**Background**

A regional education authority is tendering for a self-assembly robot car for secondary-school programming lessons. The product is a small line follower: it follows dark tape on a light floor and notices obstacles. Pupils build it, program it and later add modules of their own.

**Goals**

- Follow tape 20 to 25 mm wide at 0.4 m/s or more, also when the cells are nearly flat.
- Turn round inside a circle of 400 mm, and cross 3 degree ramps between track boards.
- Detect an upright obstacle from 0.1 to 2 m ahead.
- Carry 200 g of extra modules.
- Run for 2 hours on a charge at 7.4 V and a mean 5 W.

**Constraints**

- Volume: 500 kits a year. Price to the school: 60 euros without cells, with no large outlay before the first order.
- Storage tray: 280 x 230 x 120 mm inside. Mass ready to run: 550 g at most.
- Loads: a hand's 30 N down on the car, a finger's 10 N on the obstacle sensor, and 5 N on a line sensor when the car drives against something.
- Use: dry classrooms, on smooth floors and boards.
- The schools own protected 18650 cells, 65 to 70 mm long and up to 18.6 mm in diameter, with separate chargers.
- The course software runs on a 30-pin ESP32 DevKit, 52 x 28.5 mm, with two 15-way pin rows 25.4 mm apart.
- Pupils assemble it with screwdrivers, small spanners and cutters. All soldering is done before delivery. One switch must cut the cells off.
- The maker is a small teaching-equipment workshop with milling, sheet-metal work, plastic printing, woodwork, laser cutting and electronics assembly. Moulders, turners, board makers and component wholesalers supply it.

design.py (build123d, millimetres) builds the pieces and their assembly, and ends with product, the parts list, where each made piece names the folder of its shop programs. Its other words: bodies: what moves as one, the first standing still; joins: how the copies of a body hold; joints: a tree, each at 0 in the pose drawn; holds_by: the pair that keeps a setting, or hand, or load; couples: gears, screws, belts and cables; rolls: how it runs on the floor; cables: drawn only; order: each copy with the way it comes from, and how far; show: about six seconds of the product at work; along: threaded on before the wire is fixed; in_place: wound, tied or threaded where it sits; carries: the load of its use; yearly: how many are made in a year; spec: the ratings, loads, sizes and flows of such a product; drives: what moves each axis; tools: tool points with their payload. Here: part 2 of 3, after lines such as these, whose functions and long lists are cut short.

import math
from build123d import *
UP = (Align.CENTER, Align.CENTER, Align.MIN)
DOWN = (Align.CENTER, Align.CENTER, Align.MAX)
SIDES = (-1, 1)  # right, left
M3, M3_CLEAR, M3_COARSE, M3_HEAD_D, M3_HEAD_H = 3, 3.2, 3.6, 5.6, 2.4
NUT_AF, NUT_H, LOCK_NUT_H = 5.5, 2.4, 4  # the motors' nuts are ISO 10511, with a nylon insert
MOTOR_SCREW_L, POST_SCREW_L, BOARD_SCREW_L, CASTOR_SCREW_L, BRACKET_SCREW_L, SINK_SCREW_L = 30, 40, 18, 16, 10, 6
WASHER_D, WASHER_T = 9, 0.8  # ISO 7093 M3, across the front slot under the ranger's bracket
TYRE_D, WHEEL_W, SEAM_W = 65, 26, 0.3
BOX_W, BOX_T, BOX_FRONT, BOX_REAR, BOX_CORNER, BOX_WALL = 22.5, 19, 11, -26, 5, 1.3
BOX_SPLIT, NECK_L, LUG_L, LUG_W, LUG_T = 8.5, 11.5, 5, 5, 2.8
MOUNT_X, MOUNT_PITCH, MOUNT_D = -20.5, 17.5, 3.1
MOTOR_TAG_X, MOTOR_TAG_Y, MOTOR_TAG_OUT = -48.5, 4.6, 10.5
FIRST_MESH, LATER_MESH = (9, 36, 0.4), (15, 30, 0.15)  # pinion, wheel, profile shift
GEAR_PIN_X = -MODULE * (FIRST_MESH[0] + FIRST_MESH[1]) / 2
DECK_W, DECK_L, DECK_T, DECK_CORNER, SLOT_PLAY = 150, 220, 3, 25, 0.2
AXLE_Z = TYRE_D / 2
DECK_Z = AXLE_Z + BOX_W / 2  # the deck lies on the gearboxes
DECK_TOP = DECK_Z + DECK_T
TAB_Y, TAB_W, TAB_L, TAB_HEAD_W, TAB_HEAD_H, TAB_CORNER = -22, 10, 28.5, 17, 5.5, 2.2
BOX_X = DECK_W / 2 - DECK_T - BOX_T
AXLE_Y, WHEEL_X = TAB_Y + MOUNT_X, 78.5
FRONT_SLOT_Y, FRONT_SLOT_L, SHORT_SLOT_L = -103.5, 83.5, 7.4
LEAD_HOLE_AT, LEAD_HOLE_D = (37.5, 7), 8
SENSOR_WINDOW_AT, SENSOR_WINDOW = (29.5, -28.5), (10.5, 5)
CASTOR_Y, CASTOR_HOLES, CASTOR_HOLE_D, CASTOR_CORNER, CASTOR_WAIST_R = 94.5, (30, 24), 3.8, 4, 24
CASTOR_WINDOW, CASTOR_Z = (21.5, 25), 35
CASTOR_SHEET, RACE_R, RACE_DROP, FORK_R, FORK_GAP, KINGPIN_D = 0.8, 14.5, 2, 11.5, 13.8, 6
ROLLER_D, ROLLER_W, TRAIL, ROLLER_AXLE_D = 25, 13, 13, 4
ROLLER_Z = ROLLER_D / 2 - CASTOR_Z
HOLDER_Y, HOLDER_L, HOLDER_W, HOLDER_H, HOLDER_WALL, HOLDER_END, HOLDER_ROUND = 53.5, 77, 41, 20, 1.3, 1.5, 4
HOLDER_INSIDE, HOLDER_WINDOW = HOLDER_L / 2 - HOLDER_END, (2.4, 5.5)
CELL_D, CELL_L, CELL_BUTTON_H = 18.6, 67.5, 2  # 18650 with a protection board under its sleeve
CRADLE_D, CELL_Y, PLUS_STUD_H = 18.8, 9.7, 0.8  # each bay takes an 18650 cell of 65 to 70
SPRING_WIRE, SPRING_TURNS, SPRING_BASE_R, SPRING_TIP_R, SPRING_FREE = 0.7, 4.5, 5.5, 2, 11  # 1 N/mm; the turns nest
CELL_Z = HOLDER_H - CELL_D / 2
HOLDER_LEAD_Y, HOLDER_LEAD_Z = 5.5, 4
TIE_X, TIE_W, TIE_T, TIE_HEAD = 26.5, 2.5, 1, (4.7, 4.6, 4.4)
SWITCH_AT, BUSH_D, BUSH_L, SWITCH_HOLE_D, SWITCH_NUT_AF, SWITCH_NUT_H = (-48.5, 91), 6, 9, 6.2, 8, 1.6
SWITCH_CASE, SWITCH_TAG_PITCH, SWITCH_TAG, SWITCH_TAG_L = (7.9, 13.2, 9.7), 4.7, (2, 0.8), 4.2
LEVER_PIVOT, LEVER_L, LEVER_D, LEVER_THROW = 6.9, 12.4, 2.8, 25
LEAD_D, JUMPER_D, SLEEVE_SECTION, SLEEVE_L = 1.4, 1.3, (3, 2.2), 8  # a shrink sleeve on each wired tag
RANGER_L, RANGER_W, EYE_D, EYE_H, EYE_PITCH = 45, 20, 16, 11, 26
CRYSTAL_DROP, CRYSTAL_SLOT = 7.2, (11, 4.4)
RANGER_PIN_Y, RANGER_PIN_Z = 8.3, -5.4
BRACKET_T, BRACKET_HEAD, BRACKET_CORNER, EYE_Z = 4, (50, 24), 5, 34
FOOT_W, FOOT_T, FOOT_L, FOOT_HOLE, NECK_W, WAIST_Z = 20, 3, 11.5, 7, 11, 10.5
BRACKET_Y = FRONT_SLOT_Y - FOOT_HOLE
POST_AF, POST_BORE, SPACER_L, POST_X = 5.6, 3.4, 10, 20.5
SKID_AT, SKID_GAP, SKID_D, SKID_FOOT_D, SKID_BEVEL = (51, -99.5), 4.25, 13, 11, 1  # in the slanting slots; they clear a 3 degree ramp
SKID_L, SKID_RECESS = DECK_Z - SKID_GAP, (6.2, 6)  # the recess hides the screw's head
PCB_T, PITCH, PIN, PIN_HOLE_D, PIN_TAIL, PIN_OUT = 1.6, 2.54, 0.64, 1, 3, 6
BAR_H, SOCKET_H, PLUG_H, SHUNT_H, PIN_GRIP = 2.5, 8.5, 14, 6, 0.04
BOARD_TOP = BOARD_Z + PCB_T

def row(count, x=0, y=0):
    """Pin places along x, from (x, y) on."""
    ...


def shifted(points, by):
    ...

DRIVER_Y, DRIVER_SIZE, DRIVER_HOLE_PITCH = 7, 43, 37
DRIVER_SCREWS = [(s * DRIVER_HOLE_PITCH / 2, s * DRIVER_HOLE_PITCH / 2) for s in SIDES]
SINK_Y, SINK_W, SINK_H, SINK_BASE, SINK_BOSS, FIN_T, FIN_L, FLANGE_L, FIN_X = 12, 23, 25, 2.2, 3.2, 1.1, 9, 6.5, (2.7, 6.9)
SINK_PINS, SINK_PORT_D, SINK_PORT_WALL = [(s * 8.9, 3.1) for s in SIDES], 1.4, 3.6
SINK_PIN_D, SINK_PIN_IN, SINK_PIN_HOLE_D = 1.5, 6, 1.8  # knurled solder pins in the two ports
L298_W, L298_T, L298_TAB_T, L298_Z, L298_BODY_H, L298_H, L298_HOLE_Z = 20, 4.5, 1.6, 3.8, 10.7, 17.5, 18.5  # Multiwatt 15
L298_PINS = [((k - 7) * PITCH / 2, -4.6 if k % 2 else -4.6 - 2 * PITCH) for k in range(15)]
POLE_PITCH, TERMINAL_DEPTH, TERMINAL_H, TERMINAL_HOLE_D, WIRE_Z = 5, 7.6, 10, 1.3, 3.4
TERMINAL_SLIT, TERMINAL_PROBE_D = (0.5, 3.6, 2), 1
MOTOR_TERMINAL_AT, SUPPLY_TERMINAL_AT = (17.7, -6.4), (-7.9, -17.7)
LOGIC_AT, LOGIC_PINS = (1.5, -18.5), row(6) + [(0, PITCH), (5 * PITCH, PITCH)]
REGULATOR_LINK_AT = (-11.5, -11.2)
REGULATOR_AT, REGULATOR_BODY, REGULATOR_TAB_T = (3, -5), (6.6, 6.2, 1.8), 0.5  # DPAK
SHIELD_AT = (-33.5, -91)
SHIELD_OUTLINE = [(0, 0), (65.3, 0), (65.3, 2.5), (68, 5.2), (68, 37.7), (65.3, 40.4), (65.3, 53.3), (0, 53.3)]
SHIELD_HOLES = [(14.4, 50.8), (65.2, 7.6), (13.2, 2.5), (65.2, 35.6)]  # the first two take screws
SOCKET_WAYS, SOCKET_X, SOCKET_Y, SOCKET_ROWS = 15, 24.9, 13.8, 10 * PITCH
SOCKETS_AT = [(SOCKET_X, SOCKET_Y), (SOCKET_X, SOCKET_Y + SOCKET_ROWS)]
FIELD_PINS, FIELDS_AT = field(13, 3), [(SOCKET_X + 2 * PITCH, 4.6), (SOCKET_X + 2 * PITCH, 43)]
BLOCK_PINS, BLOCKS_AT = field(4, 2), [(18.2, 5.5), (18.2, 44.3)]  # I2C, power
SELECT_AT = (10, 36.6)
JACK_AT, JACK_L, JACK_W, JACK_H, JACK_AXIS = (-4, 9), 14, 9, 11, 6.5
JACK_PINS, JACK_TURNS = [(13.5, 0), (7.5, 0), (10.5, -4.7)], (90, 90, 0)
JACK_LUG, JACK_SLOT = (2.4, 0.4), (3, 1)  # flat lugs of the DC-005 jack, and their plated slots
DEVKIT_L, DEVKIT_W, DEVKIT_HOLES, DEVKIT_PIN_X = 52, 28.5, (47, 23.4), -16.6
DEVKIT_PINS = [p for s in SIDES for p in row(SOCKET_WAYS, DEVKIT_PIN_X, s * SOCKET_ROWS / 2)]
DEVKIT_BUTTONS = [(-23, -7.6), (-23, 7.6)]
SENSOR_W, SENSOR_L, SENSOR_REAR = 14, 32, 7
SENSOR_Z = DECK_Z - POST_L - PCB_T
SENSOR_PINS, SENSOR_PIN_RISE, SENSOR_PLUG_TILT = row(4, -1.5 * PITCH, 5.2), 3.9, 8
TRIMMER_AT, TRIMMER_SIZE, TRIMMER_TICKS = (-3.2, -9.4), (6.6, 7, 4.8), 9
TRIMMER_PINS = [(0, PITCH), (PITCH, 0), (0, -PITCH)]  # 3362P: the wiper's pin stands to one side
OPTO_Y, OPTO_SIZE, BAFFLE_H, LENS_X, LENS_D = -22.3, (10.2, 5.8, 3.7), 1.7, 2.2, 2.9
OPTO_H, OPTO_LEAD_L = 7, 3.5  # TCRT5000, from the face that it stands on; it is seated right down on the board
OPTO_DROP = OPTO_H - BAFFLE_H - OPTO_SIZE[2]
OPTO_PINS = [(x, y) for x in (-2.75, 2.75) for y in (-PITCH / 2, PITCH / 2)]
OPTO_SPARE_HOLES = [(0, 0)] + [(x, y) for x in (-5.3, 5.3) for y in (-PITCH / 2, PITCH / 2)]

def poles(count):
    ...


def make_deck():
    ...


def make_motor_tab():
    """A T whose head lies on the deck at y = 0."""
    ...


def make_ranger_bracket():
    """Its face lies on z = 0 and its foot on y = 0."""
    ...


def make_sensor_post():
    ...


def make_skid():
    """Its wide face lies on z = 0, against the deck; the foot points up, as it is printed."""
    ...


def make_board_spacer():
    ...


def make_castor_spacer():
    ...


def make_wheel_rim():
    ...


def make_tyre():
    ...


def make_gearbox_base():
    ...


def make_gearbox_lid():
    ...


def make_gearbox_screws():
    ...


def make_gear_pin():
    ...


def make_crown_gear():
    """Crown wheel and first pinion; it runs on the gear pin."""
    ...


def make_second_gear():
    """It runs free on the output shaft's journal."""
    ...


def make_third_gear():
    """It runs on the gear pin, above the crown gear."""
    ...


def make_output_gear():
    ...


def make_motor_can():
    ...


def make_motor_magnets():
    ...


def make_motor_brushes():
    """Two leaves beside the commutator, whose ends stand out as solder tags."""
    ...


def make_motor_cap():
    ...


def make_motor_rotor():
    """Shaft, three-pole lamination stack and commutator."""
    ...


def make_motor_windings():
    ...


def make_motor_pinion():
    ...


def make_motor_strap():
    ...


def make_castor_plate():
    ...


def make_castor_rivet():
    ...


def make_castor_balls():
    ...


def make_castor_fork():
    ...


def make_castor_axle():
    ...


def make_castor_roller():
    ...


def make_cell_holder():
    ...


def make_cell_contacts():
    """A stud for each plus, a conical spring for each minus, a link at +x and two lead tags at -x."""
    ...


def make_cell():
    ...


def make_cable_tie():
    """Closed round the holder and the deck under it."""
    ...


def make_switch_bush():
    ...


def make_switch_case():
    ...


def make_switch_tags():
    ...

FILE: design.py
def make_switch_lever():
    with BuildPart() as lever:
        Sphere(2.1)
        Cone(1.1, LEVER_D / 2, LEVER_L - LEVER_D / 2, align=UP)
        with Locations((0, 0, LEVER_L - LEVER_D / 2)):
            Sphere(LEVER_D / 2)
    return lever.part


def make_switch_sleeve():
    """Shrunk over a tag and its soldered lead; z = 0 is the case's underside."""
    with BuildPart() as sleeve:
        with BuildSketch():
            SlotOverall(*SLEEVE_SECTION)
        extrude(amount=-SLEEVE_L)
        Box(*[size - PIN_GRIP for size in SWITCH_TAG], SWITCH_TAG_L, align=DOWN, mode=Mode.SUBTRACT)
        with Locations((0, 0, -SWITCH_TAG_L)):
            Cylinder(LEAD_D / 2, SLEEVE_L, align=DOWN, mode=Mode.SUBTRACT)
    return sleeve.part


def make_large_washer():
    with BuildPart() as washer:
        Cylinder(WASHER_D / 2, WASHER_T, align=UP)
        Hole(M3_CLEAR / 2)
    return washer.part


def hexagon_nut(across_flats, height, thread):
    with BuildPart() as nut:
        with BuildSketch():
            RegularPolygon(across_flats / 2, 6, major_radius=False)
        extrude(amount=height)
        with BuildSketch(Plane.XZ):
            flat, corner = across_flats / 2 - 0.05, across_flats * 0.6
            Polygon((thread / 2, 0), (flat, 0), (corner, 0.35), (corner, height - 0.35), (flat, height), (thread / 2, height), align=None)
        revolve(axis=Axis.Z, mode=Mode.INTERSECT)
    return nut.part


def make_lock_nut():
    with BuildPart() as nut:
        add(hexagon_nut(NUT_AF, NUT_H, M3))
        with Locations((0, 0, NUT_H)):
            Cone(2.6, 2.2, LOCK_NUT_H - NUT_H, align=UP)
        Hole(M3 / 2)
    return nut.part


def pan_screw(length):
    with BuildPart() as screw:
        Cylinder(M3_HEAD_D / 2, M3_HEAD_H, align=UP)
        fillet(screw.edges().group_by(Axis.Z)[-1], 1.3)
        Cylinder(M3 / 2, length, align=DOWN)
        chamfer(screw.edges().group_by(Axis.Z)[0], 0.35)
        with Locations((0, 0, M3_HEAD_H)), PolarLocations(0, 2, angular_range=180):
            Box(2.8, 0.7, 1.4, align=DOWN, mode=Mode.SUBTRACT)
    return screw.part


# ---------------------------------------------------------------- boards, and the heat sink (bought)

TERMINALS = [(2, Location((s * MOTOR_TERMINAL_AT[0], MOTOR_TERMINAL_AT[1]), s * 90)) for s in SIDES] + [(3, Location(SUPPLY_TERMINAL_AT))]
SELECT_PINS = [(SELECT_AT[0], SELECT_AT[1] + k * PITCH) for k in range(3)]


def make_driver_board():
    with BuildPart() as board:
        Box(DRIVER_SIZE, DRIVER_SIZE, PCB_T, align=UP)
        with GridLocations(DRIVER_HOLE_PITCH, DRIVER_HOLE_PITCH, 2, 2):
            Hole(M3_CLEAR / 2)
        with Locations(*shifted(L298_PINS, (0, SINK_Y)), *shifted(LOGIC_PINS, LOGIC_AT), *row(2, *REGULATOR_LINK_AT)):
            Hole(PIN_HOLE_D / 2)
        with Locations(*[at * Location(pole) for count, at in TERMINALS for pole in poles(count)]):
            Hole(TERMINAL_HOLE_D / 2)
        with Locations(*shifted(SINK_PINS, (0, SINK_Y))):
            Hole(SINK_PIN_HOLE_D / 2)
    return board.part


def make_shield_board():
    pins = [p for at in SOCKETS_AT for p in row(SOCKET_WAYS, *at)] + SELECT_PINS
    pins += [p for at in FIELDS_AT for p in shifted(FIELD_PINS, at)] + [p for at in BLOCKS_AT for p in shifted(BLOCK_PINS, at)]
    with BuildPart() as board:
        with BuildSketch():
            Polygon(*SHIELD_OUTLINE, align=None)
        extrude(amount=PCB_T)
        with Locations(*SHIELD_HOLES):
            Hole(M3_CLEAR / 2)
        with Locations(*pins):
            Hole(PIN_HOLE_D / 2)
        with BuildSketch():
            with Locations(*[Location(at, turn) for at, turn in zip(shifted(JACK_PINS, JACK_AT), JACK_TURNS)]):
                SlotOverall(*JACK_SLOT)
        extrude(amount=PCB_T, mode=Mode.SUBTRACT)
    return board.part


def make_sensor_board():
    with BuildPart() as board:
        with Locations((0, SENSOR_REAR - SENSOR_L / 2)):
            Box(SENSOR_W, SENSOR_L, PCB_T, align=UP)
        Hole(M3_CLEAR / 2)
        with Locations(*SENSOR_PINS, *shifted(TRIMMER_PINS, TRIMMER_AT), *shifted(OPTO_PINS + OPTO_SPARE_HOLES, (0, OPTO_Y))):
            Hole(PIN_HOLE_D / 2)
    return board.part


def heat_sink_section():
    """The chip lies against y = 0, between two flanges; six fins point to +y."""
    with BuildSketch() as section:
        Rectangle(SINK_W, SINK_BASE, align=(Align.CENTER, Align.MIN))
        Rectangle(2 * FIN_X[0], SINK_BOSS, align=(Align.CENTER, Align.MIN))
        with Locations(*[(s * x, 0) for x in FIN_X for s in SIDES]):
            Rectangle(FIN_T, FIN_L, align=(Align.CENTER, Align.MIN))
        with Locations(*[(s * (SINK_W - FIN_T) / 2, -FLANGE_L) for s in SIDES]):
            Rectangle(FIN_T, FLANGE_L + FIN_L, align=(Align.CENTER, Align.MIN))
        with Locations(*[(x, 0) for x, _ in SINK_PINS]):
            Rectangle(SINK_W / 2 - FIN_X[1] - FIN_T, SINK_PORT_WALL, align=(Align.CENTER, Align.MIN))
        fillet(section.vertices(), 0.3)
        with Locations(*SINK_PINS):
            Circle(SINK_PORT_D / 2, mode=Mode.SUBTRACT)
    return section.sketch


def make_heat_sink():
    with BuildPart() as sink:
        extrude(heat_sink_section(), SINK_H)
        with Locations(Plane.XZ), Locations((0, L298_HOLE_Z)):
            Hole(M3 / 2)  # tapped M3
    return sink.part


def make_sink_pin():
    with BuildPart() as pin:
        with Locations((0, 0, -PIN_TAIL)):
            Cylinder(SINK_PIN_D / 2, PIN_TAIL + SINK_PIN_IN, align=UP)
        chamfer(pin.edges().filter_by(GeomType.CIRCLE), 0.3)
    return pin.part


# ---------------------------------------------------------------- parts on the boards (bought); z = 0 is the board's top


def make_l298_body():
    with BuildPart() as body:
        with Locations((0, -(L298_T + L298_TAB_T) / 2, L298_Z)):
            Box(L298_W, L298_T - L298_TAB_T, L298_BODY_H, align=UP)
        chamfer(body.edges().group_by(Axis.Y)[0], 0.4)
    return body.part


def make_l298_frame():
    """The tab and fifteen staggered leads."""
    root, knee = -2.7, L298_Z - 1.4
    with BuildPart() as frame:
        with BuildSketch(Plane.XZ) as tab:
            with Locations((0, L298_Z)):
                Rectangle(L298_W, L298_H, align=(Align.CENTER, Align.MIN))
            chamfer(tab.vertices().group_by(Axis.Y)[-1], 1.5)
            with Locations((0, L298_HOLE_Z)):
                Circle(1.85, mode=Mode.SUBTRACT)
        extrude(amount=L298_TAB_T)
        for x, y in L298_PINS:
            with BuildSketch(Plane.YZ.offset(x)):
                Polygon((y - 0.25, -PIN_TAIL), (y + 0.25, -PIN_TAIL), (y + 0.25, knee - 0.8), (root + 0.25, knee), (root + 0.25, L298_Z), (root - 0.25, L298_Z),
                        (root - 0.25, knee + 0.45), (y - 0.25, knee - 0.35), align=None)
            extrude(amount=0.35, both=True)
    return frame.part


def make_regulator_body():
    with BuildPart() as body:
        with Locations((0, 0, REGULATOR_TAB_T)):
            Box(*REGULATOR_BODY, align=UP)
    return body.part


def make_regulator_tab():
    """The heat tab, which is the ground, and two leads."""
    with BuildPart() as tab:
        with Locations((0, 1.3, 0)):
            Box(5.3, 5.6, REGULATOR_TAB_T, align=UP)
        with Locations((-2.3, -4.1, 0), (2.3, -4.1, 0)):
            Box(0.7, 3.8, REGULATOR_TAB_T, align=UP)
    return tab.part


def terminal_clamps(count):
    """Cages, pins and cross-slotted screws; the wires come from -y."""
    with BuildPart() as clamps:
        with Locations(*poles(count)):
            Cylinder(0.55, PIN_TAIL + 1.4, align=DOWN)
            Cylinder(0.55, 1.4, align=UP)
            with Locations((0, 0, WIRE_Z)):
                Box(3.4, 4.6, 4)
                Cylinder(1.25, 3, align=UP)
                with Locations((0, 0, 3)):
                    Cylinder(1.7, 2, align=UP)
                with Locations((0, 0, 5)):
                    Box(3.4, 0.6, 1.4, mode=Mode.SUBTRACT)
                    Box(0.6, 2.2, 1.4, mode=Mode.SUBTRACT)
                with Locations((0, -1, 0)):
                    Box(2.4, 4.6, 2.2, mode=Mode.SUBTRACT)
    return clamps.part


def terminal_housing(count):
    half = TERMINAL_DEPTH / 2
    with BuildPart() as housing:
        with BuildSketch(Plane.YZ):
            Polygon((-half, 0), (half, 0), (half, 6.4), (2.6, TERMINAL_H), (-2.6, TERMINAL_H), (-half, 6.4), align=None)
        extrude(amount=count * POLE_PITCH / 2, both=True)
        with Locations(*poles(count)):
            Cylinder(0.55, 1.4, align=UP, mode=Mode.SUBTRACT)
            with Locations((0, 2.3 - half, WIRE_Z)):
                Box(3.4, TERMINAL_DEPTH, 4, mode=Mode.SUBTRACT)
            with Locations((0, 0, WIRE_Z)):
                Cylinder(1.8, TERMINAL_H, align=UP, mode=Mode.SUBTRACT)
            with Locations((0, half - 0.8, TERMINAL_H)):
                Cylinder(TERMINAL_PROBE_D / 2, TERMINAL_H - WIRE_Z - 3, align=DOWN, mode=Mode.SUBTRACT)  # probe hole
        with Locations(*[(x, y, TERMINAL_H) for x, y in poles(count - 1)]):
            Box(*TERMINAL_SLIT, align=DOWN, mode=Mode.SUBTRACT)  # between the poles
    return housing.part


def header_pins(places):
    with BuildPart() as pins:
        with Locations(*[(x, y, -PIN_TAIL) for x, y in places]):
            Box(PIN, PIN, PIN_TAIL + BAR_H + PIN_OUT, align=UP)
    return pins.part


def header_bar(places):
    with BuildSketch() as cell:
        Rectangle(PITCH, PITCH)
        chamfer(cell.vertices(), 0.35)
        Rectangle(PIN - PIN_GRIP, PIN - PIN_GRIP, mode=Mode.SUBTRACT)
    with BuildPart() as bar:
        with BuildSketch():
            with Locations(*places):
                add(cell.sketch)
        extrude(amount=BAR_H)
    return bar.part


def make_socket_strip():
    with BuildPart() as strip:
        with Locations(((SOCKET_WAYS - 1) * PITCH / 2, 0)):
            Box(SOCKET_WAYS * PITCH, PITCH, SOCKET_H, align=UP)
        with Locations(*[(x, y, SOCKET_H) for x, y in row(SOCKET_WAYS)]):
            Box(PIN - PIN_GRIP, PIN - PIN_GRIP, PIN_OUT + 0.5, align=DOWN, mode=Mode.SUBTRACT)
            Box(1.2, 1.2, 0.6, align=DOWN, mode=Mode.SUBTRACT)
        with Locations(*row(SOCKET_WAYS)):
            Box(PIN, PIN, PIN_TAIL, align=DOWN)
    return strip.part


def plug(ways):
    """A jumper lead's housing with its sockets, open below for the pins and above for the wires."""
    with BuildPart() as housing:
        with Locations(((ways - 1) * PITCH / 2, 0)):
            Box(ways * PITCH - 0.1, PITCH - 0.1, PLUG_H, align=UP)
        with Locations(*row(ways)):
            Box(PIN - PIN_GRIP, PIN - PIN_GRIP, PLUG_H, align=UP, mode=Mode.SUBTRACT)
            with Locations((0, 0, PLUG_H)):
                Box(1.7, 1.7, PLUG_H - PIN_OUT, align=DOWN, mode=Mode.SUBTRACT)
            with Locations((0, -PITCH / 2, 4.5)):
                Box(1.4, 0.8, 2.2, mode=Mode.SUBTRACT)  # window of the latch
    return housing.part


def make_shunt():
    with BuildPart() as shunt:
        with Locations((PITCH / 2, 0)):
            Box(2 * PITCH - 0.1, PITCH - 0.1, SHUNT_H + 0.5, align=UP)
        with Locations(*row(2)):
            Box(PIN - PIN_GRIP, PIN - PIN_GRIP, 2 * SHUNT_H, align=UP, mode=Mode.SUBTRACT)
        with Locations((PITCH / 2, 0, SHUNT_H + 0.5)):
            Box(1.4, PITCH, 1, align=DOWN, mode=Mode.SUBTRACT)
    return shunt.part


def make_jack_body():
    """Socket for a 5.5 x 2.1 barrel plug; its mouth is at x = 0."""
    with BuildPart() as body:
        Box(3.5, JACK_W, JACK_H, align=(Align.MIN, Align.CENTER, Align.MIN))
        with BuildSketch(Plane.YZ):
            Rectangle(JACK_W - 0.4, JACK_AXIS, align=(Align.CENTER, Align.MIN))
            with Locations((0, JACK_AXIS)):
                Circle(JACK_W / 2 - 0.3)
        extrude(amount=JACK_L)
        with Locations(Plane.YZ), Locations((0, JACK_AXIS)):
            Cylinder(3.15, JACK_L - 2, align=UP, mode=Mode.SUBTRACT)
    return body.part


def make_jack_contacts():
    with BuildPart() as contacts:
        with Locations(Plane.YZ.offset(2)), Locations((0, JACK_AXIS)):
            Cylinder(1, JACK_L - 4, align=UP)
        with Locations(*[Location(at, turn) for at, turn in zip(JACK_PINS, JACK_TURNS)]):
            Box(*JACK_LUG, PIN_TAIL, align=DOWN)
        with Locations((JACK_PINS[2][0], JACK_PINS[2][1] - JACK_LUG[1] / 2)):  # the switch's lug comes down the side
            Box(JACK_LUG[0], 1.5 * JACK_LUG[1], 4.5, align=(Align.CENTER, Align.MIN, Align.MIN))
    return contacts.part


def make_devkit_board():
    with BuildPart() as board:
        with BuildSketch():
            RectangleRounded(DEVKIT_L, DEVKIT_W, 2.5)
            with GridLocations(*DEVKIT_HOLES, 2, 2):
                Circle(1.5, mode=Mode.SUBTRACT)
            with Locations(*DEVKIT_PINS):
                Rectangle(PIN, PIN, mode=Mode.SUBTRACT)
        extrude(amount=PCB_T)
    return board.part


def make_devkit_chips():
    """The radio module's laminate with its antenna, USB bridge, regulator, transistors, buttons and header bars."""
    with BuildPart() as chips:
        for x, y, size in ((13, 0, (25.5, 18, 0.8)), (-11, -4.5, (10, 3.9, 1.5)), (-11, 5.5, (3.5, 6.5, 1.6)), (-14, -9.3, (2.9, 1.3, 1)), (-8, -9.3, (2.9, 1.3, 1))):
            with Locations((x, y, PCB_T)):
                Box(*size, align=UP)
        with Locations(*[(x, y, PCB_T + 1.4) for x, y in DEVKIT_BUTTONS]):
            Cylinder(0.9, 0.7, align=UP)
        with Locations((0, 0, -BAR_H)):
            add(header_bar(DEVKIT_PINS))
    return chips.part


def make_devkit_metal():
    """The radio's can, the USB-C shell, button frames, leads and chip capacitors."""
    with BuildPart() as metal:
        with Locations((10, 0, PCB_T + 0.8)):
            Box(17.6, 15.8, 2.3, align=UP)
        chamfer(metal.edges().group_by(Axis.Z)[-1], 0.3)
        with BuildSketch(Plane.YZ.offset(-DEVKIT_L / 2 - 1)):
            with Locations((0, PCB_T + 1.6)):
                SlotOverall(8.9, 3.2)
        extrude(amount=7.3)
        with BuildSketch(Plane.YZ.offset(-DEVKIT_L / 2 - 1)):
            with Locations((0, PCB_T + 1.6)):
                SlotOverall(8.3, 2.6)
                Rectangle(6.6, 0.7, mode=Mode.SUBTRACT)
        extrude(amount=6.2, mode=Mode.SUBTRACT)
        with Locations((0, 0, PCB_T)):
            with Locations(*DEVKIT_BUTTONS):
                Box(4, 3, 1.4, align=UP)
            with Locations((10, 0)), GridLocations(PITCH / 2, 19, 14, 2):
                Box(0.8, 1, 0.7, align=UP)
            with Locations((-0.25, 0)), GridLocations(0, PITCH / 2, 1, 10):
                Box(1, 0.8, 0.7, align=UP)
            with Locations((-11, -4.5)), GridLocations(PITCH / 2, 5, 8, 2):
                Box(0.45, 1.1, 0.8, align=UP)
            with Locations((-13.6, 5.5)), GridLocations(0, 2.3, 1, 3):
                Box(1.7, 0.7, 0.8, align=UP)
            with Locations((-3.4, 0), (-17.4, 0)), GridLocations(0, 2.2, 1, 7):
                Box(1.6, 0.8, 0.6, align=UP)
    return metal.part


def make_devkit_pins():
    with BuildPart() as pins:
        with Locations(*[(x, y, PCB_T) for x, y in DEVKIT_PINS]):
            Box(PIN, PIN, PCB_T + BAR_H + PIN_OUT, align=DOWN)
            Cone(0.85, 0.3, 1.3, align=UP)  # solder
    return pins.part


# Ranger: z = 0 is the board's face, y points up


def make_ranger_board():
    with BuildPart() as board:
        Box(RANGER_L, RANGER_W, PCB_T, align=DOWN)
        with GridLocations(RANGER_L - 3.6, RANGER_W - 3.6, 2, 2):
            Hole(0.9)
    return board.part


def make_ranger_cans():
    with BuildPart() as can:
        Cylinder(EYE_D / 2, EYE_H, align=UP)
        fillet(can.edges().group_by(Axis.Z)[-1], 0.5)
        with Locations((0, 0, EYE_H)):
            Hole(EYE_D / 2 - 1.5, EYE_H - 4)
        with Locations((0, 0, 4)):
            Cone(1, 3.6, 2.5, align=UP)  # resonator
    with BuildPart() as cans:
        with GridLocations(EYE_PITCH, 0, 2, 1):
            add(can.part)
        with BuildSketch():  # crystal
            with Locations((0, -CRYSTAL_DROP)):
                SlotOverall(CRYSTAL_SLOT[0] - 0.8, CRYSTAL_SLOT[1] - 0.8)
        extrude(amount=3.4)
    return cans.part


def make_ranger_mesh():
    with BuildSketch() as gauze:
        with GridLocations(1, 0, 13, 1):
            Rectangle(0.45, EYE_D)
        with GridLocations(0, 1, 1, 13):
            Rectangle(EYE_D, 0.45)
        Circle(EYE_D / 2 - 1.5, mode=Mode.INTERSECT)
    with BuildPart() as mesh:
        with BuildSketch(Plane.XY.offset(EYE_H - 1.5)):
            with GridLocations(EYE_PITCH, 0, 2, 1):
                add(gauze.sketch, rotation=30)
        extrude(amount=0.3)
    return mesh.part


RANGER_PINS = row(4, -1.5 * PITCH, RANGER_PIN_Y)  # ground, echo, trigger, supply


def make_ranger_chips():
    with BuildPart() as chips:
        for x, y, size in ((-18, 0, (3.9, 8.7, 1.5)), (0, -3, (8.7, 3.9, 1.5)), (16, -2, (8.7, 3.9, 1.5))):
            with Locations((x, y, -PCB_T)):
                Box(*size, align=DOWN)
        with Locations((0, 0, -PCB_T - BAR_H)):
            add(header_bar(RANGER_PINS))
    return chips.part


def make_ranger_pins():
    with BuildPart() as pins:
        with Locations(*[(x, y, RANGER_PIN_Z - PIN / 2) for x, y in RANGER_PINS]):
            Box(PIN, PIN, -PCB_T - RANGER_PIN_Z + PIN / 2, align=UP)
            Box(PIN, 8, PIN, align=(Align.CENTER, Align.MIN, Align.MIN))
    return pins.part


# Line sensor


def make_sensor_pin():
    """One pin of the angled header; it points to the rear."""
    with BuildPart() as pin:
        with Locations((0, 0, SENSOR_PIN_RISE)):
            Box(PIN, PIN, SENSOR_PIN_RISE + PIN_TAIL, align=DOWN)
            Cylinder(PIN / 2, PIN, rotation=(0, 90, 0))
            with Locations(Rotation(SENSOR_PLUG_TILT - 90, 0, 0)):
                Box(PIN, PIN, 1 + PIN_OUT, align=UP)
    return pin.part


def make_trimmer_body():
    with BuildPart() as body:
        Box(*TRIMMER_SIZE, align=UP)
        chamfer(body.edges().filter_by(Axis.Z), 0.3)
        with Locations((0, 0, TRIMMER_SIZE[2])):
            Hole(1.6, 1)
            with PolarLocations(2.4, TRIMMER_TICKS, start_angle=-120, angular_range=240, endpoint=True):
                Box(0.9, 0.25, 0.2, align=DOWN, mode=Mode.SUBTRACT)
        with Locations((-TRIMMER_SIZE[0] / 2, 0)), GridLocations(0, PITCH, 1, 2):
            Box(0.6, 0.8, TRIMMER_SIZE[2], align=UP, mode=Mode.SUBTRACT)
    return body.part


def make_trimmer_metal():
    with BuildPart() as metal:
        with Locations((0, 0, TRIMMER_SIZE[2])):
            Cylinder(1.6, 1, align=DOWN)
            with PolarLocations(0, 2, start_angle=30, angular_range=180):
                Box(2.6, 0.6, 0.6, align=DOWN, mode=Mode.SUBTRACT)
        with Locations(*TRIMMER_PINS):
            Cylinder(0.4, PIN_TAIL, align=DOWN)
    return metal.part


# The reflex sensor hangs under the board: z = 0 is the board's underside


def make_opto_housing():
    face = -OPTO_DROP - OPTO_SIZE[2]
    with BuildPart() as housing:
        with Locations((0, 0, -OPTO_DROP)):
            Box(*OPTO_SIZE, align=DOWN)
        chamfer(housing.edges().filter_by(Axis.Z).group_by(Axis.X)[-1], 1.2)
        with GridLocations(0, 3.8, 1, 2):
            Box(1.4, 1.2, OPTO_DROP, align=DOWN)  # its two mounting clips, cropped to stand-offs, as the board has no holes for them
        with Locations((0, 0, face)):
            Box(0.7, 4.4, BAFFLE_H, align=DOWN)  # baffle between the lenses
        with Locations((-LENS_X, 0, face)):
            add(make_opto_lens())
    return housing.part


def make_opto_lens():
    with BuildPart() as lens:
        Cylinder(LENS_D / 2, BAFFLE_H - 0.2, align=DOWN)
        fillet(lens.edges().group_by(Axis.Z)[0], 1.3)
    return lens.part


def make_opto_leads():
    with BuildPart() as leads:
        with Locations(*[(x, y, -OPTO_DROP) for x, y in OPTO_PINS]):
            Box(0.55, 0.55, OPTO_DROP + OPTO_LEAD_L, align=UP)
    return leads.part


# ---------------------------------------------------------------- places

GEARBOXES = [Plane((s * BOX_X, AXLE_Y, AXLE_Z), x_dir=(0, -1, 0), z_dir=(s, 0, 0)).location for s in SIDES]
MOTORS = [at * Plane((BOX_REAR, 0, BOX_SPLIT), x_dir=(0, 1, 0), z_dir=(1, 0, 0)).location for at in GEARBOXES]
DRIVER = Location((0, DRIVER_Y, BOARD_TOP))
SHIELD = Location((*SHIELD_AT, BOARD_TOP))
DEVKIT = SHIELD * Location((SOCKET_X - DEVKIT_PIN_X, SOCKET_Y + SOCKET_ROWS / 2, SOCKET_H + BAR_H))
SENSORS = [Location((s * POST_X, FRONT_SLOT_Y, SENSOR_Z + PCB_T)) for s in SIDES]
SKIDS = [Location((s * SKID_AT[0], SKID_AT[1], DECK_Z)) for s in SIDES]
RANGER = Plane((0, BRACKET_Y + BRACKET_T, DECK_TOP + EYE_Z), x_dir=(1, 0, 0), z_dir=(0, -1, 0)).location
CASTOR = Location((0, CASTOR_Y, CASTOR_Z))
HOLDER = Location((0, HOLDER_Y, DECK_TOP))
SWITCH = Location((*SWITCH_AT, DECK_Z))
BOARD_SCREWS = shifted(DRIVER_SCREWS, (0, DRIVER_Y)) + shifted(SHIELD_HOLES[:2], SHIELD_AT)
CASTOR_SCREWS = [(i * CASTOR_HOLES[0] / 2, CASTOR_Y + j * CASTOR_HOLES[1] / 2) for i in SIDES for j in SIDES]
MOTOR_SCREWS = [at * Location((MOUNT_X, s * MOUNT_PITCH / 2)) for at in GEARBOXES for s in SIDES]


def on_pin(board, header, column, line=0, turn=0):
    """The seat of a plug or shunt on a header's pin."""
    return board * Location((header[0] + column * PITCH, header[1] + line * PITCH, BAR_H), turn)


LOGIC_PLUGS = [on_pin(DRIVER, LOGIC_AT, k) for k in range(6)]  # ENA, IN1 to IN4, ENB
SIGNAL_PLUGS = [on_pin(SHIELD, FIELDS_AT[1], k, 2) for k in (0, 3, 4, 5, 6, 7)]  # D13, D27, D26, D25, D33, D32
SUPPLY_PLUGS = [on_pin(SHIELD, SELECT_AT, 0, 2), on_pin(SHIELD, BLOCKS_AT[1], 0, 1)]  # 5 V, ground
RANGER_PLUGS = [on_pin(SHIELD, FIELDS_AT[0], k, line) for k, line in ((0, 2), (2, 0), (3, 0), (4, 1))]  # ground, D4, D16, 5 V
FIELD_PLUGS = [on_pin(SHIELD, FIELDS_AT[1], k, turn=90) for k in (9, 10)]  # ground, 3.3 V and D34 or VN
SENSOR_PLUGS = [at * Location((*SENSOR_PINS[0], SENSOR_PIN_RISE), (SENSOR_PLUG_TILT - 90, 0, 0)) * Location((0, 0, 1)) for at in SENSORS]

if __name__ == "__main__":
    tab, post, spacer, rim, tyre = make_motor_tab(), make_sensor_post(), make_board_spacer(), make_wheel_rim(), make_tyre()
    nut, cell, tie, single, triple, shunt = hexagon_nut(NUT_AF, NUT_H, M3), make_cell(), make_cable_tie(), plug(1), plug(3), make_shunt()
    under, flipped = Location((0, 0, -PCB_T)), Rotation(180, 0, 0)
    on_gear_pin = [at * Location((GEAR_PIN_X, 0)) for at in GEARBOXES]
    roller = CASTOR * Location((0, TRAIL, ROLLER_Z), (0, -90, 0))
    chip = DRIVER * Location((0, SINK_Y))
    optos = [at * under * Location((0, OPTO_Y)) for at in SENSORS]

    def copies(piece, places):
        return [at * piece for at in places]

    assembly = Compound(children=[
        Location((0, 0, DECK_Z)) * make_deck(),  # Deck-1
        *copies(tab, [Plane.YZ.shift_origin((0, TAB_Y, DECK_TOP)).offset(s * x - DECK_T / 2).location for s in SIDES for x in (BOX_X - DECK_T / 2, DECK_W / 2 - DECK_T / 2)]),  # Motor tab
        *copies(make_gearbox_base(), GEARBOXES),  # Gearbox base
        *copies(make_gearbox_lid(), GEARBOXES),  # Gearbox lid
        *copies(make_gearbox_screws(), GEARBOXES),  # Gearbox screws
        *copies(make_gear_pin(), GEARBOXES),  # Gear pin
        *copies(make_crown_gear(), on_gear_pin),  # Crown gear
        *copies(make_second_gear(), GEARBOXES),  # Second gear
        *copies(make_third_gear(), on_gear_pin),  # Third gear
        *copies(make_output_gear(), GEARBOXES),  # Output gear
        *copies(make_motor_can(), MOTORS),  # Motor can
        *copies(make_motor_magnets(), MOTORS),  # Motor magnets
        *copies(make_motor_cap(), MOTORS),  # Motor cap
        *copies(make_motor_brushes(), MOTORS),  # Motor brushes
        *copies(make_motor_rotor(), MOTORS),  # Motor rotor
        *copies(make_motor_windings(), MOTORS),  # Motor windings
        *copies(make_motor_pinion(), MOTORS),  # Motor pinion

        *copies(make_motor_strap(), MOTORS),  # Motor strap
        *copies(pan_screw(MOTOR_SCREW_L), [at * Location((0, 0, BOX_T + DECK_T)) for at in MOTOR_SCREWS]),  # Motor screw
        *copies(make_lock_nut(), [at * Location((0, 0, -DECK_T)) * flipped for at in MOTOR_SCREWS]),  # Motor nut
        *copies(rim, [at * Location((0, 0, WHEEL_X - BOX_X)) for at in GEARBOXES]),  # Wheel rim
        *copies(tyre, [Plane((s * (WHEEL_X + WHEEL_W / 2) - WHEEL_W / 2, AXLE_Y, AXLE_Z), x_dir=(0, 0, -1), z_dir=(1, 0, 0)).location for s in SIDES]),  # Tyre
        CASTOR * make_castor_spacer(),  # Castor spacer-1
        CASTOR * make_castor_plate(),  # Castor plate-1
        CASTOR * make_castor_rivet(),  # Castor rivet-1
        CASTOR * make_castor_balls(),  # Castor balls-1
        CASTOR * make_castor_fork(),  # Castor fork-1
        roller * make_castor_axle(),  # Castor axle-1
        roller * make_castor_roller(),  # Castor roller-1
        *copies(pan_screw(CASTOR_SCREW_L), [Location((x, y, CASTOR_Z - CASTOR_SHEET)) * flipped for x, y in CASTOR_SCREWS]),  # Castor screw
        *copies(nut, [Location((x, y, DECK_TOP)) for x, y in CASTOR_SCREWS]),  # Castor nut
        SWITCH * make_switch_bush(),  # Switch bush-1
        SWITCH * make_switch_case(),  # Switch case-1
        SWITCH * make_switch_tags(),  # Switch terminals-1
        SWITCH * Location((0, 0, LEVER_PIVOT), (-LEVER_THROW / 2, 0, 0)) * make_switch_lever(),  # Switch lever-1
        SWITCH * Location((0, 0, DECK_T)) * hexagon_nut(SWITCH_NUT_AF, SWITCH_NUT_H, BUSH_D),  # Switch nut-1
        *copies(make_switch_sleeve(), [SWITCH * Location((0, k * SWITCH_TAG_PITCH, -SWITCH_CASE[2])) for k in (0, 1)]),  # Switch sleeve
        HOLDER * make_cell_holder(),  # Cell holder-1
        HOLDER * make_cell_contacts(),  # Cell contacts-1
        HOLDER * Location((CELL_L + PLUS_STUD_H - HOLDER_INSIDE, -CELL_Y, CELL_Z), (0, -90, 0)) * cell,  # Front cell-1
        HOLDER * Location((HOLDER_INSIDE - CELL_L - PLUS_STUD_H, CELL_Y, CELL_Z), (0, 90, 0)) * cell,  # Rear cell-1
        *copies(tie, [HOLDER * Location((s * TIE_X, 0)) for s in SIDES]),  # Cable tie
        *copies(spacer, [Location((x, y, DECK_TOP)) for x, y in BOARD_SCREWS]),  # Board spacer
        *copies(pan_screw(BOARD_SCREW_L), [Location((x, y, BOARD_TOP)) for x, y in BOARD_SCREWS]),  # Board screw
        *copies(nut, [Location((x, y, DECK_Z - NUT_H)) for x, y in BOARD_SCREWS]),  # Board nut
        DRIVER * under * make_driver_board(),  # Driver board-1
        chip * make_heat_sink(),  # Heat sink-1
        *copies(make_sink_pin(), [chip * Location(at) for at in SINK_PINS]),  # Sink pin
        chip * make_l298_body(),  # Bridge chip-1
        chip * make_l298_frame(),  # Bridge leads-1
        DRIVER * Location(REGULATOR_AT) * make_regulator_body(),  # Regulator chip-1
        DRIVER * Location(REGULATOR_AT) * make_regulator_tab(),  # Regulator tab-1
        chip * Location((0, -L298_TAB_T, L298_HOLE_Z), (90, 0, 0)) * pan_screw(SINK_SCREW_L),  # Sink screw-1
        *copies(terminal_housing(2), [DRIVER * at for _, at in TERMINALS[:2]]),  # Motor terminal
        *copies(terminal_clamps(2), [DRIVER * at for _, at in TERMINALS[:2]]),  # Motor clamps
        DRIVER * TERMINALS[2][1] * terminal_housing(3),  # Supply terminal-1
        DRIVER * TERMINALS[2][1] * terminal_clamps(3),  # Supply clamps-1
        DRIVER * Location(LOGIC_AT) * header_bar(LOGIC_PINS),  # Logic header-1
        DRIVER * Location(LOGIC_AT) * header_pins(LOGIC_PINS),  # Logic pins-1
        DRIVER * Location(REGULATOR_LINK_AT) * header_bar(row(2)),  # Link header-1
        DRIVER * Location(REGULATOR_LINK_AT) * header_pins(row(2)),  # Link pins-1
        on_pin(DRIVER, REGULATOR_LINK_AT, 0) * shunt,  # Black shunt-1
        SHIELD * under * make_shield_board(),  # Shield board-1
        *copies(make_socket_strip(), [SHIELD * Location(at) for at in SOCKETS_AT]),  # Socket strip
        *copies(header_bar(FIELD_PINS), [SHIELD * Location(at) for at in FIELDS_AT]),  # Field header
        *copies(header_pins(FIELD_PINS), [SHIELD * Location(at) for at in FIELDS_AT]),  # Field pins
        *copies(header_bar(BLOCK_PINS), [SHIELD * Location(at) for at in BLOCKS_AT]),  # Block header
        *copies(header_pins(BLOCK_PINS), [SHIELD * Location(at) for at in BLOCKS_AT]),  # Block pins
        SHIELD * Location(SELECT_AT, 90) * header_bar(row(3)),  # Select header-1
        SHIELD * Location(SELECT_AT, 90) * header_pins(row(3)),  # Select pins-1
        on_pin(SHIELD, SELECT_AT, 0, turn=90) * shunt,  # Yellow shunt-1
        SHIELD * Location(JACK_AT) * make_jack_body(),  # Barrel jack-1
        SHIELD * Location(JACK_AT) * make_jack_contacts(),  # Jack contacts-1
        DEVKIT * make_devkit_board(),  # Controller board-1
        DEVKIT * make_devkit_chips(),  # Controller chips-1
        DEVKIT * make_devkit_metal(),  # Controller can-1
        DEVKIT * make_devkit_pins(),  # Controller pins-1
        Plane((0, BRACKET_Y, DECK_TOP), x_dir=(-1, 0, 0), z_dir=(0, 1, 0)).location * make_ranger_bracket(),  # Ranger bracket-1
        Location((0, FRONT_SLOT_Y, DECK_Z - WASHER_T)) * flipped * pan_screw(BRACKET_SCREW_L),  # Bracket screw-1
        Location((0, FRONT_SLOT_Y, DECK_Z - WASHER_T)) * make_large_washer(),  # Bracket washer-1
        Location((0, FRONT_SLOT_Y, DECK_TOP + FOOT_T)) * nut,  # Bracket nut-1
        RANGER * make_ranger_board(),  # Ranger board-1
        RANGER * make_ranger_cans(),  # Ranger cans-1
        RANGER * make_ranger_mesh(),  # Ranger mesh-1
        RANGER * make_ranger_chips(),  # Ranger chips-1
        RANGER * make_ranger_pins(),  # Ranger pins-1
        *copies(make_skid(), [at * flipped for at in SKIDS]),  # Skid
        *copies(post, SENSORS),  # Sensor post
        *copies(pan_screw(POST_SCREW_L), [at * under * flipped for at in SENSORS] + [at * Location((0, 0, SKID_RECESS[1] - SKID_L)) * flipped for at in SKIDS]),  # Post screw
        *copies(nut, [Location((s * POST_X, FRONT_SLOT_Y, DECK_TOP)) for s in SIDES] + [at * Location((0, 0, DECK_T)) for at in SKIDS]),  # Post nut
        *copies(make_sensor_board(), [at * under for at in SENSORS]),  # Sensor board
        *copies(header_bar(SENSOR_PINS), SENSORS),  # Sensor header
        *copies(make_sensor_pin(), [at * Location(place) for at in SENSORS for place in SENSOR_PINS]),  # Sensor pin
        *copies(make_trimmer_body(), [at * Location(TRIMMER_AT) for at in SENSORS]),  # Trimmer
        *copies(make_trimmer_metal(), [at * Location(TRIMMER_AT) for at in SENSORS]),  # Trimmer wiper
        *copies(make_opto_housing(), optos),  # Reflex sensor
        *copies(make_opto_lens(), [at * Location((LENS_X, 0, -OPTO_DROP - OPTO_SIZE[2])) for at in optos]),  # Reflex emitter
        *copies(make_opto_leads(), optos),  # Reflex leads
        *copies(single, LOGIC_PLUGS + SIGNAL_PLUGS + SUPPLY_PLUGS + RANGER_PLUGS),  # Single plug
        *copies(triple, FIELD_PLUGS + SENSOR_PLUGS),  # Triple plug
    ])

# ---------------------------------------------------------------- wiring

COLOURS = {"red": "#d8302a", "yellow": "#ecc830", "orange": "#f08a40", "black": "#181818", "blue": "#2a5cc0", "green": "#1fa595", "violet": "#8a4c98", "grey": "#8d8d96", "white": "#e6e4ee"}


def mouth(at, inside, outside):
    """Two stations on the z axis of a plug or terminal: where the wire ends, and where it has left."""
    return [tuple((at * Location((0, 0, z))).position) for z in (inside, outside)]


def in_plug(at, way=0):
    return mouth(at * Location((way * PITCH, 0)), PIN_OUT + 0.2, PLUG_H + 1)


def in_terminal(number, pole):
    count, at = TERMINALS[number]
    return mouth(DRIVER * at * Location((*poles(count)[pole], WIRE_Z), (90, 0, 0)), -1, TERMINAL_DEPTH / 2 + 1)


def lead(colour, start, stations, end, d=JUMPER_D):
    """A wire from one mouth through its stations into another."""
    points = [Vector(p) for p in (*start, *stations, *end[::-1])]
    steps = [(b - a).normalized() for a, b in zip(points, points[1:])]
    ways = [steps[0]] * 2 + [(a + b).normalized() for a, b in zip(steps[1:-2], steps[2:-1])] + [steps[-1]] * 2
    return {"d": d, "finish": COLOURS[colour] + " plastic", "through": [["frame", [round(v, 2) for v in p], [round(v, 3) for v in way]] for p, way in zip(points, ways)]}


def holder_tag(s):
    return mouth(HOLDER * Location((-HOLDER_INSIDE, s * HOLDER_LEAD_Y, HOLDER_LEAD_Z), (0, -90, 0)), 0, HOLDER_END + 1)


def switch_tag(k):
    return mouth(SWITCH * Location((0, k * SWITCH_TAG_PITCH, -SWITCH_CASE[2] - SWITCH_TAG_L), (180, 0, 0)), 0, SLEEVE_L - SWITCH_TAG_L + 0.5)


def motor_leads(k):
    """Yellow and black, from the brush tags up through the deck to the driver."""
    s, (x, y) = SIDES[k], LEAD_HOLE_AT
    tags = [mouth(MOTORS[k] * Location((j * s * MOTOR_TAG_Y, -MOTOR_TAG_OUT, MOTOR_TAG_X - BOX_REAR), (90, 0, 0)), 0, 2) for j in SIDES]
    return [
        lead("yellow", tags[1], [(s * (x + 1), y - 2, 35), (s * (x - 0.5), y - 1.5, DECK_TOP - 1), (s * 42.5, 1.5, 56), (s * 40.5, -3.5, 63.5), (s * 32, -4, 64)], in_terminal(k, 1 - k), LEAD_D),
        lead("black", tags[0], [(s * (x + 3), y, 39), (s * (x + 0.5), y + 1.3, DECK_TOP - 1), (s * 43, 11, 55), (s * 40.5, 11, 63), (s * 32, 7, 63.5)], in_terminal(k, k), LEAD_D),
    ]


def sensor_leads(k, colours, arch):
    """Supply, ground and output: back under the deck, up through a window and over to the shield."""
    s, (x, y) = SIDES[k], SENSOR_WINDOW_AT
    stations = [(s * 25, -60, 24), (s * (x - 0.5), y - 7, 31), (s * x, y, DECK_Z), *arch]
    return [lead(colour, in_plug(SENSOR_PLUGS[k], way), [(p[0] + (way - 1) * 1.5, p[1], p[2]) for p in stations], in_plug(FIELD_PLUGS[k], line))
            for way, (colour, line) in enumerate(zip(colours, (1, 0, 2)))]


def logic_lead(colour, start, end):
    a, b = start.position, end.position
    return lead(colour, in_plug(start), [(a.X + (b.X - a.X) * f, a.Y + (b.Y - a.Y) * g, z) for f, g, z in ((0.2, 0.05, 92), (0.6, 0.5, 103), (0.95, 0.97, 93))], in_plug(end))


def ranger_lead(colour, pin, end):
    """Soldered at the root of a header pin, and plugged onto the shield"""
    start = mouth(RANGER * Location((*pin, RANGER_PIN_Z), (90, 0, 0)), 0, 2)
    (x0, y0, z0), (x1, y1, z1) = start[1], in_plug(end)[1]
    return lead(colour, start, [(x0 + (x1 - x0) * f, y, z) for f, y, z in ((0.1, y0 + 1.6, z0 - 3.6), (0.5, (y0 + y1) / 2, (z0 + z1) / 2), (0.9, y1 - 1.6, z1 + 3.6))], in_plug(end))


SPLICE = [(-54, -32, 49.5), (-33, -39.5, 61.5)]
FUSE = [(-49, 54, 55), (-51, 56.5, 68)]
# Rails: two protected cells, which cut off at a short and when they run flat; 7.4 V (8.4 full), 0.7 A running and 2.3 A as both motors start:
#   red lead with a 3 A fuse at the holder, toggle switch (the stop), yellow lead, driver's supply terminal.
#   The lever is off to the rear; to the front it joins the middle tag to the rear one.
#   Return: black lead, sleeved splice, driver's ground terminal and the shield's ground pin.
#   5 V, 0.5 A from the driver's low-drop L4941, with 22 uF at its output, through a Schottky diode (4.7 V) that keeps USB power off the driver: orange lead to the shield,
#   and from there to the controller and to the front field's supply pins, for the ranger (15 mA).
#   3.3 V, 0.6 A from the controller's regulator: the rear field's supply pins, for both line sensors (30 mA each).
# Right motor: L298 OUT1 and OUT2; left motor: OUT3 and OUT4; 1 A stalled, 2 A allowed; yellow and black leads.
#   Each has a resettable fuse on the driver, which holds 0.5 A and trips at 1 A; at any charge of the cells it may not cut off a jammed wheel.
# ENA, IN1 to IN4, ENB: D13, D27, D26, D25, D33, D32, by the six-colour ribbon; the driver pulls ENA and ENB down.
# Right line sensor: D34; left line sensor: VN; three leads each.
# Ranger: trigger D16; echo D4, which the shield divides to 3.1 V; four leads.
CABLES = [
    lead("red", holder_tag(-1), [], FUSE[::-1], LEAD_D),
    {"d": 3.6, "finish": "black rubber", "through": [["frame", list(p), [-2, 2.5, 13]] for p in FUSE]},  # a wire-ended 3 A fuse under its shrink sleeve
    lead("red", [FUSE[1], (-51.3, 56.9, 70)], [(-50, 52, 77), (-44.5, 43, 69), (-44.5, 45, 56), (-45.5, 50, DECK_Z), (-46.5, 62, 29), (-47.5, 76, 19.5), (-48.3, 86, 19.5)], switch_tag(0), LEAD_D),
    lead("yellow", switch_tag(1), [(-49.5, 91, 17.5), (-52, 79, 17), (-52.5, 64, 29), (-51.5, 54, DECK_Z + 1), (-58.5, 49, 59), (-59, 43, 65), (-60.5, 32, 67), (-66, 14, 70),
                                   (-58, -7, 75), (-46, -15, 72), (-37, -28, 72), (-22, -29, 67)], in_terminal(2, 0), LEAD_D),
    lead("black", holder_tag(1), [(-50, 58, 50), (-64, 45, 50), (-75, 30, 54), (-83, 10, 65), (-78, -14, 68), (-67, -29, 55), (-59, -30.5, 49)], SPLICE[::-1], LEAD_D),
    lead("black", [SPLICE[1], (-31.5, -39, 63.5)], [(-34, -33, 78), (-39, -35, 94), (-32, -40, 102), (-20, -45, 96)], in_plug(SUPPLY_PLUGS[1])),
    lead("black", [SPLICE[1], (-30.5, -38, 62)], [(-21, -32, 61), (-11, -24, 61)], in_terminal(2, 1), LEAD_D),
    {"d": 3.6, "finish": "black rubber", "through": [["frame", list(p), [21, -7.5, 12]] for p in SPLICE]},  # a shrink sleeve over the splice, not a wire
    lead("orange", in_terminal(2, 2), [(-9, -28, 67), (-16, -28, 80), (-19, -31, 97), (-19, -40, 102), (-22, -49, 93)], in_plug(SUPPLY_PLUGS[0])),
    *motor_leads(0),
    *motor_leads(1),
    *[logic_lead(*each) for each in zip(("blue", "green", "yellow", "violet", "grey", "white"), LOGIC_PLUGS, SIGNAL_PLUGS)],
    *sensor_leads(0, ("yellow", "orange", "red"), [(-29, -25, 64), (-24, -24, 87), (-9, -32, 102), (7, -42, 98), (16.5, -46, 85)]),
    *sensor_leads(1, ("green", "yellow", "orange"), [(32, -22, 58), (37, -12, 76), (37, -13, 94), (32, -25, 103), (25, -39, 95)]),
    *[ranger_lead(*each) for each in zip(("black", "grey", "white", "red"), RANGER_PINS, RANGER_PLUGS)],
]

# ---------------------------------------------------------------- product

GEAR_MOTOR = "TT gear motor with 1:48 gearbox, 3-6 V, 240 rpm, 1 A stalled, shaft on one side"
SWIVEL_CASTOR = "swivel castor, top plate 38 x 32, 25 x 13 polypropylene, 35 high, 10 kg"
TOGGLE = "miniature toggle switch MTS-102, SPDT on-on, 6 A 125 V"
WHEEL = "wheel for TT gear motors, 65 x 26, five spokes, rubber tyre, socket 5.4 x 3.7"
HEAT_SINK = "finned heat sink for Multiwatt 15, 23 x 16 x 25, tapped M3, two solder pins"
CELL_HOLDER = f"battery holder 2 x 18650, {HOLDER_L} x {HOLDER_W} x {HOLDER_H}, leads, 7.4 V, conical springs of free length {SPRING_FREE}"
CONTROLLER = "ESP32 DevKit V1 controller module, 30 pins, USB-C, 5 V 1.2 W"
RANGER_MODULE = "ultrasonic ranger module HC-SR04, 5 V, 15 mA"
BRIDGE = "L298N dual H-bridge, Multiwatt 15, 46 V 2 A"
REGULATOR = "low-drop voltage regulator L4941, DPAK, 5 V 1 A"
REFLEX = "reflective infrared sensor TCRT5000"
TRIMMER = "trimmer potentiometer 3362P, 10 k"
ANGLED_HEADER = "breakaway pin header, 4 bent pins, 2.54 mm, 3 A"
JACK = "DC-005 barrel jack for a 5.5 x 2.1 plug, 24 V 2.5 A"
YELLOW, BLUE = "#f6b81c plastic", "#2478d0 plastic"


def bought(name, material, finish, grams, **more):
    return {"bought": name, "material": material, "finish": finish, "grams": grams, **more}


def header(name, label, count):
    return {f"{name} header": bought(f"breakaway pin header, {label}, 2.54 mm, 3 A", "PBT", "black plastic", round(0.02 * count, 2)),
            f"{name} pins": bought(f"breakaway pin header, {label}, 2.54 mm, 3 A", "brass", "tin", round(0.04 * count, 2))}


def terminal(name, count):
    label = f"terminal block, {count} poles, pcb 5.00 mm, 1.5 mm2, 300 V, 10 A"
    return {f"{name} terminal": bought(label, "PA66", BLUE, 0.3 * count), f"{name} clamps": bought(label, "brass", "tin", 0.5 * count)}


def named(piece, *numbers):
    return [f"{piece}-{n}" for n in numbers]


def each_of(number, *pieces):
    return [f"{piece}-{number}" for piece in pieces]


def put(names, way=(0, 0, 1), travel=30):
    return {"put": names, "from": list(way), "travel": travel}


BELOW = (0, 0, -1)
HANDS = [("right", 1, -1), ("left", 2, 1)]  # name, number of its copies, side
GEAR_MOTOR_PARTS = ["Gearbox base", "Gearbox lid", "Gearbox screws", "Gear pin", "Crown gear", "Second gear", "Third gear", "Output gear",
                    "Motor can", "Motor magnets", "Motor cap", "Motor brushes", "Motor rotor", "Motor windings", "Motor pinion", "Motor strap"]
# body, its copies, its place along the gearbox, the body that it follows, the ratio, and the two that mesh
GEAR_TRAIN = [("third gear", ["Third gear"], GEAR_PIN_X, "wheel", -LATER_MESH[1] / LATER_MESH[0], ("Third gear", "Output gear")),
              ("second gear", ["Second gear"], 0, "third gear", -LATER_MESH[1] / LATER_MESH[0], ("Second gear", "Third gear")),
              ("crown gear", ["Crown gear"], GEAR_PIN_X, "second gear", -FIRST_MESH[1] / FIRST_MESH[0], ("Crown gear", "Second gear"))]
SINGLE_SEATS = ["Logic pins-1"] * 6 + ["Field pins-2"] * 6 + ["Select pins-1", "Block pins-2"] + ["Field pins-1"] * 4
ANGLED_PINS = {n: named("Sensor pin", *range(4 * n - 3, 4 * n + 1)) for n in (1, 2)}
TRIPLE_SEATS = [["Field pins-2"], ["Field pins-2"], ANGLED_PINS[1][:3], ANGLED_PINS[2][:3]]

product = {
    "name": "Two-wheel ESP32 line follower car",
    "yearly": 500,
    "pieces": {
        "Deck": {"folder": "deck", "material": "MDF", "finish": "MDF"},
        "Motor tab": {"folder": "motor_tab", "material": "MDF", "finish": "MDF"},
        "Ranger bracket": {"folder": "ranger_bracket", "material": "PETG", "finish": "black plastic"},
        "Sensor post": {"folder": "sensor_post", "material": "PETG", "finish": "black plastic"},
        "Skid": {"folder": "skid", "material": "PETG", "finish": "black plastic"},
        "Board spacer": {"folder": "board_spacer", "material": "PETG", "finish": "black plastic"},
        "Castor spacer": {"folder": "castor_spacer", "material": "PETG", "finish": "black plastic"},
        "Driver board": {"folder": "driver_board", "material": "FR4", "finish": "#b81f28 plastic"},
        "Shield board": {"folder": "shield_board", "material": "FR4", "finish": "black plastic"},
        "Sensor board": {"folder": "sensor_board", "material": "FR4", "finish": "#14587c plastic"},
        "Wheel rim": bought(WHEEL, "ABS", YELLOW, 15.5),
        "Tyre": bought(WHEEL, "rubber NR", "black rubber", 18),
        "Gearbox base": bought(GEAR_MOTOR, "ABS", "#f4dc3c plastic", 3.2),
        "Gearbox lid": bought(GEAR_MOTOR, "ABS", "#f4dc3c plastic", 3.7),
        "Gearbox screws": bought(GEAR_MOTOR, "steel", "zinc steel", 0.8),
        "Gear pin": bought(GEAR_MOTOR, "steel", "steel", 0.4),
        "Crown gear": bought(GEAR_MOTOR, "acetal (POM)", "white plastic", 0.4),
        "Second gear": bought(GEAR_MOTOR, "acetal (POM)", "white plastic", 1.1),
        "Third gear": bought(GEAR_MOTOR, "acetal (POM)", "white plastic", 0.8),
        "Output gear": bought(GEAR_MOTOR, "acetal (POM)", "white plastic", 1.2),
        "Motor can": bought(GEAR_MOTOR, "steel", "zinc steel", 5.5),
        "Motor magnets": bought(GEAR_MOTOR, "ferrite", "dark grey plastic", 4.2),
        "Motor cap": bought(GEAR_MOTOR, "nylon", "white plastic", 0.7),
        "Motor brushes": bought(GEAR_MOTOR, "phosphor bronze", "brass", 0.1),
        "Motor rotor": bought(GEAR_MOTOR, "steel", "steel", 4.6),
        "Motor windings": bought(GEAR_MOTOR, "copper", "copper", 1.8),
        "Motor pinion": bought(GEAR_MOTOR, "acetal (POM)", "white plastic", 0.1),
        "Motor strap": bought(GEAR_MOTOR, "PVC", "clear", 0.4, flexible=True),
        "Castor plate": bought(SWIVEL_CASTOR, "steel", "zinc steel", 8),
        "Castor rivet": bought(SWIVEL_CASTOR, "steel", "zinc steel", 2.2),
        "Castor balls": bought(SWIVEL_CASTOR, "steel", "steel", 1.3),
        "Castor fork": bought(SWIVEL_CASTOR, "steel", "zinc steel", 7),
        "Castor axle": bought(SWIVEL_CASTOR, "steel", "zinc steel", 2.1),
        "Castor roller": bought(SWIVEL_CASTOR, "PP", "white plastic", 4),
        "Switch bush": bought(TOGGLE, "brass", "nickel", 2.1, threads=[{"male": True, "d": BUSH_D, "pitch": 0.75, "from": [0, 0, 0.5], "to": [0, 0, BUSH_L]}]),
        "Switch case": bought(TOGGLE, "thermoset plastic", "#23408e plastic", 1.2),
        "Switch terminals": bought(TOGGLE, "brass", "tin", 0.2),
        "Switch lever": bought(TOGGLE, "brass", "chrome", 0.9),
        "Switch nut": bought("panel nut M6 x 0.75, 8 across flats", "brass", "nickel", 0.4, threads=[{"male": False, "d": BUSH_D, "pitch": 0.75, "from": [0, 0, 0], "to": [0, 0, SWITCH_NUT_H]}]),
        "Switch sleeve": bought(f"heat-shrink sleeve 3.2 to 1.6, {SLEEVE_L} long", "polyolefin", "black rubber", 0.03),
        "Cell holder": bought(CELL_HOLDER, "PP", "black plastic", 13),
        "Cell contacts": bought(CELL_HOLDER, "spring steel", "nickel", 2, flexible=True),
        "Front cell": bought("18650 lithium-ion cell with protection circuit, 3.7 V 2200 mAh", "steel", "#9fb4bc plastic", 45),
        "Rear cell": bought("18650 lithium-ion cell with protection circuit, 3.7 V 2200 mAh", "steel", "#c4202c plastic", 45),
        "Cable tie": bought("cable tie 2.5 x 200, nylon, 80 N", "PA66", "black plastic", 0.5, flexible=True),  # cut and renewed when the cells come out
        "Heat sink": bought(HEAT_SINK, "aluminium 6063-T6", "black anodised", 8,
                            threads=[{"male": False, "d": M3, "pitch": 0.5, "from": [0, 0, L298_HOLE_Z], "to": [0, SINK_BOSS, L298_HOLE_Z]}]),
        "Sink pin": bought(HEAT_SINK, "brass", "tin", 0.13),
        "Bridge chip": bought(BRIDGE, "epoxy", "black plastic", 1.2),
        "Bridge leads": bought(BRIDGE, "copper", "tin", 5),
        "Regulator chip": bought(REGULATOR, "epoxy", "black plastic", 0.15),
        "Regulator tab": bought(REGULATOR, "copper", "tin", 0.16),
        **terminal("Motor", 2),
        **terminal("Supply", 3),
        **header("Logic", "6 pins and 2 for the enable links", len(LOGIC_PINS)),
        **header("Link", "2 pins", 2),
        **header("Field", "3 rows of 13", len(FIELD_PINS)),
        **header("Block", "2 rows of 4", len(BLOCK_PINS)),
        **header("Select", "3 pins", 3),
        "Sensor header": bought(ANGLED_HEADER, "PBT", "black plastic", 0.08),
        "Sensor pin": bought(ANGLED_HEADER, "brass", "tin", 0.04),
        "Socket strip": bought("socket strip connector, 15 ways, 2.54 mm, 3 A", "PBT", "black plastic", 0.7),
        "Black shunt": bought("jumper shunt, 2.54 mm pitch, black", "PBT", "black plastic", 0.1),
        "Yellow shunt": bought("jumper shunt, 2.54 mm pitch, yellow", "PBT", "#e6d832 plastic", 0.1),
        "Barrel jack": bought(JACK, "PBT", "black plastic", 1.2),
        "Jack contacts": bought(JACK, "brass", "nickel", 0.4),
        "Controller board": bought(CONTROLLER, "FR4", "#202024 plastic", 4.5),
        "Controller chips": bought(CONTROLLER, "epoxy", "black plastic", 1.8),
        "Controller can": bought(CONTROLLER, "nickel silver", "nickel", 2.2),
        "Controller pins": bought(CONTROLLER, "brass", "tin", 1.2),
        "Ranger board": bought(RANGER_MODULE, "FR4", "#1c4478 plastic", 2.7),
        "Ranger cans": bought(RANGER_MODULE, "aluminium", "aluminium", 4.6),
        "Ranger mesh": bought(RANGER_MODULE, "steel", "blackened steel", 0.2),
        "Ranger chips": bought(RANGER_MODULE, "epoxy", "black plastic", 0.6),
        "Ranger pins": bought(RANGER_MODULE, "brass", "tin", 0.2),
        "Trimmer": bought(TRIMMER, "PBT", BLUE, 0.4),
        "Trimmer wiper": bought(TRIMMER, "brass", "nickel", 0.1),
        "Reflex sensor": bought(REFLEX, "PC", "black plastic", 0.3),
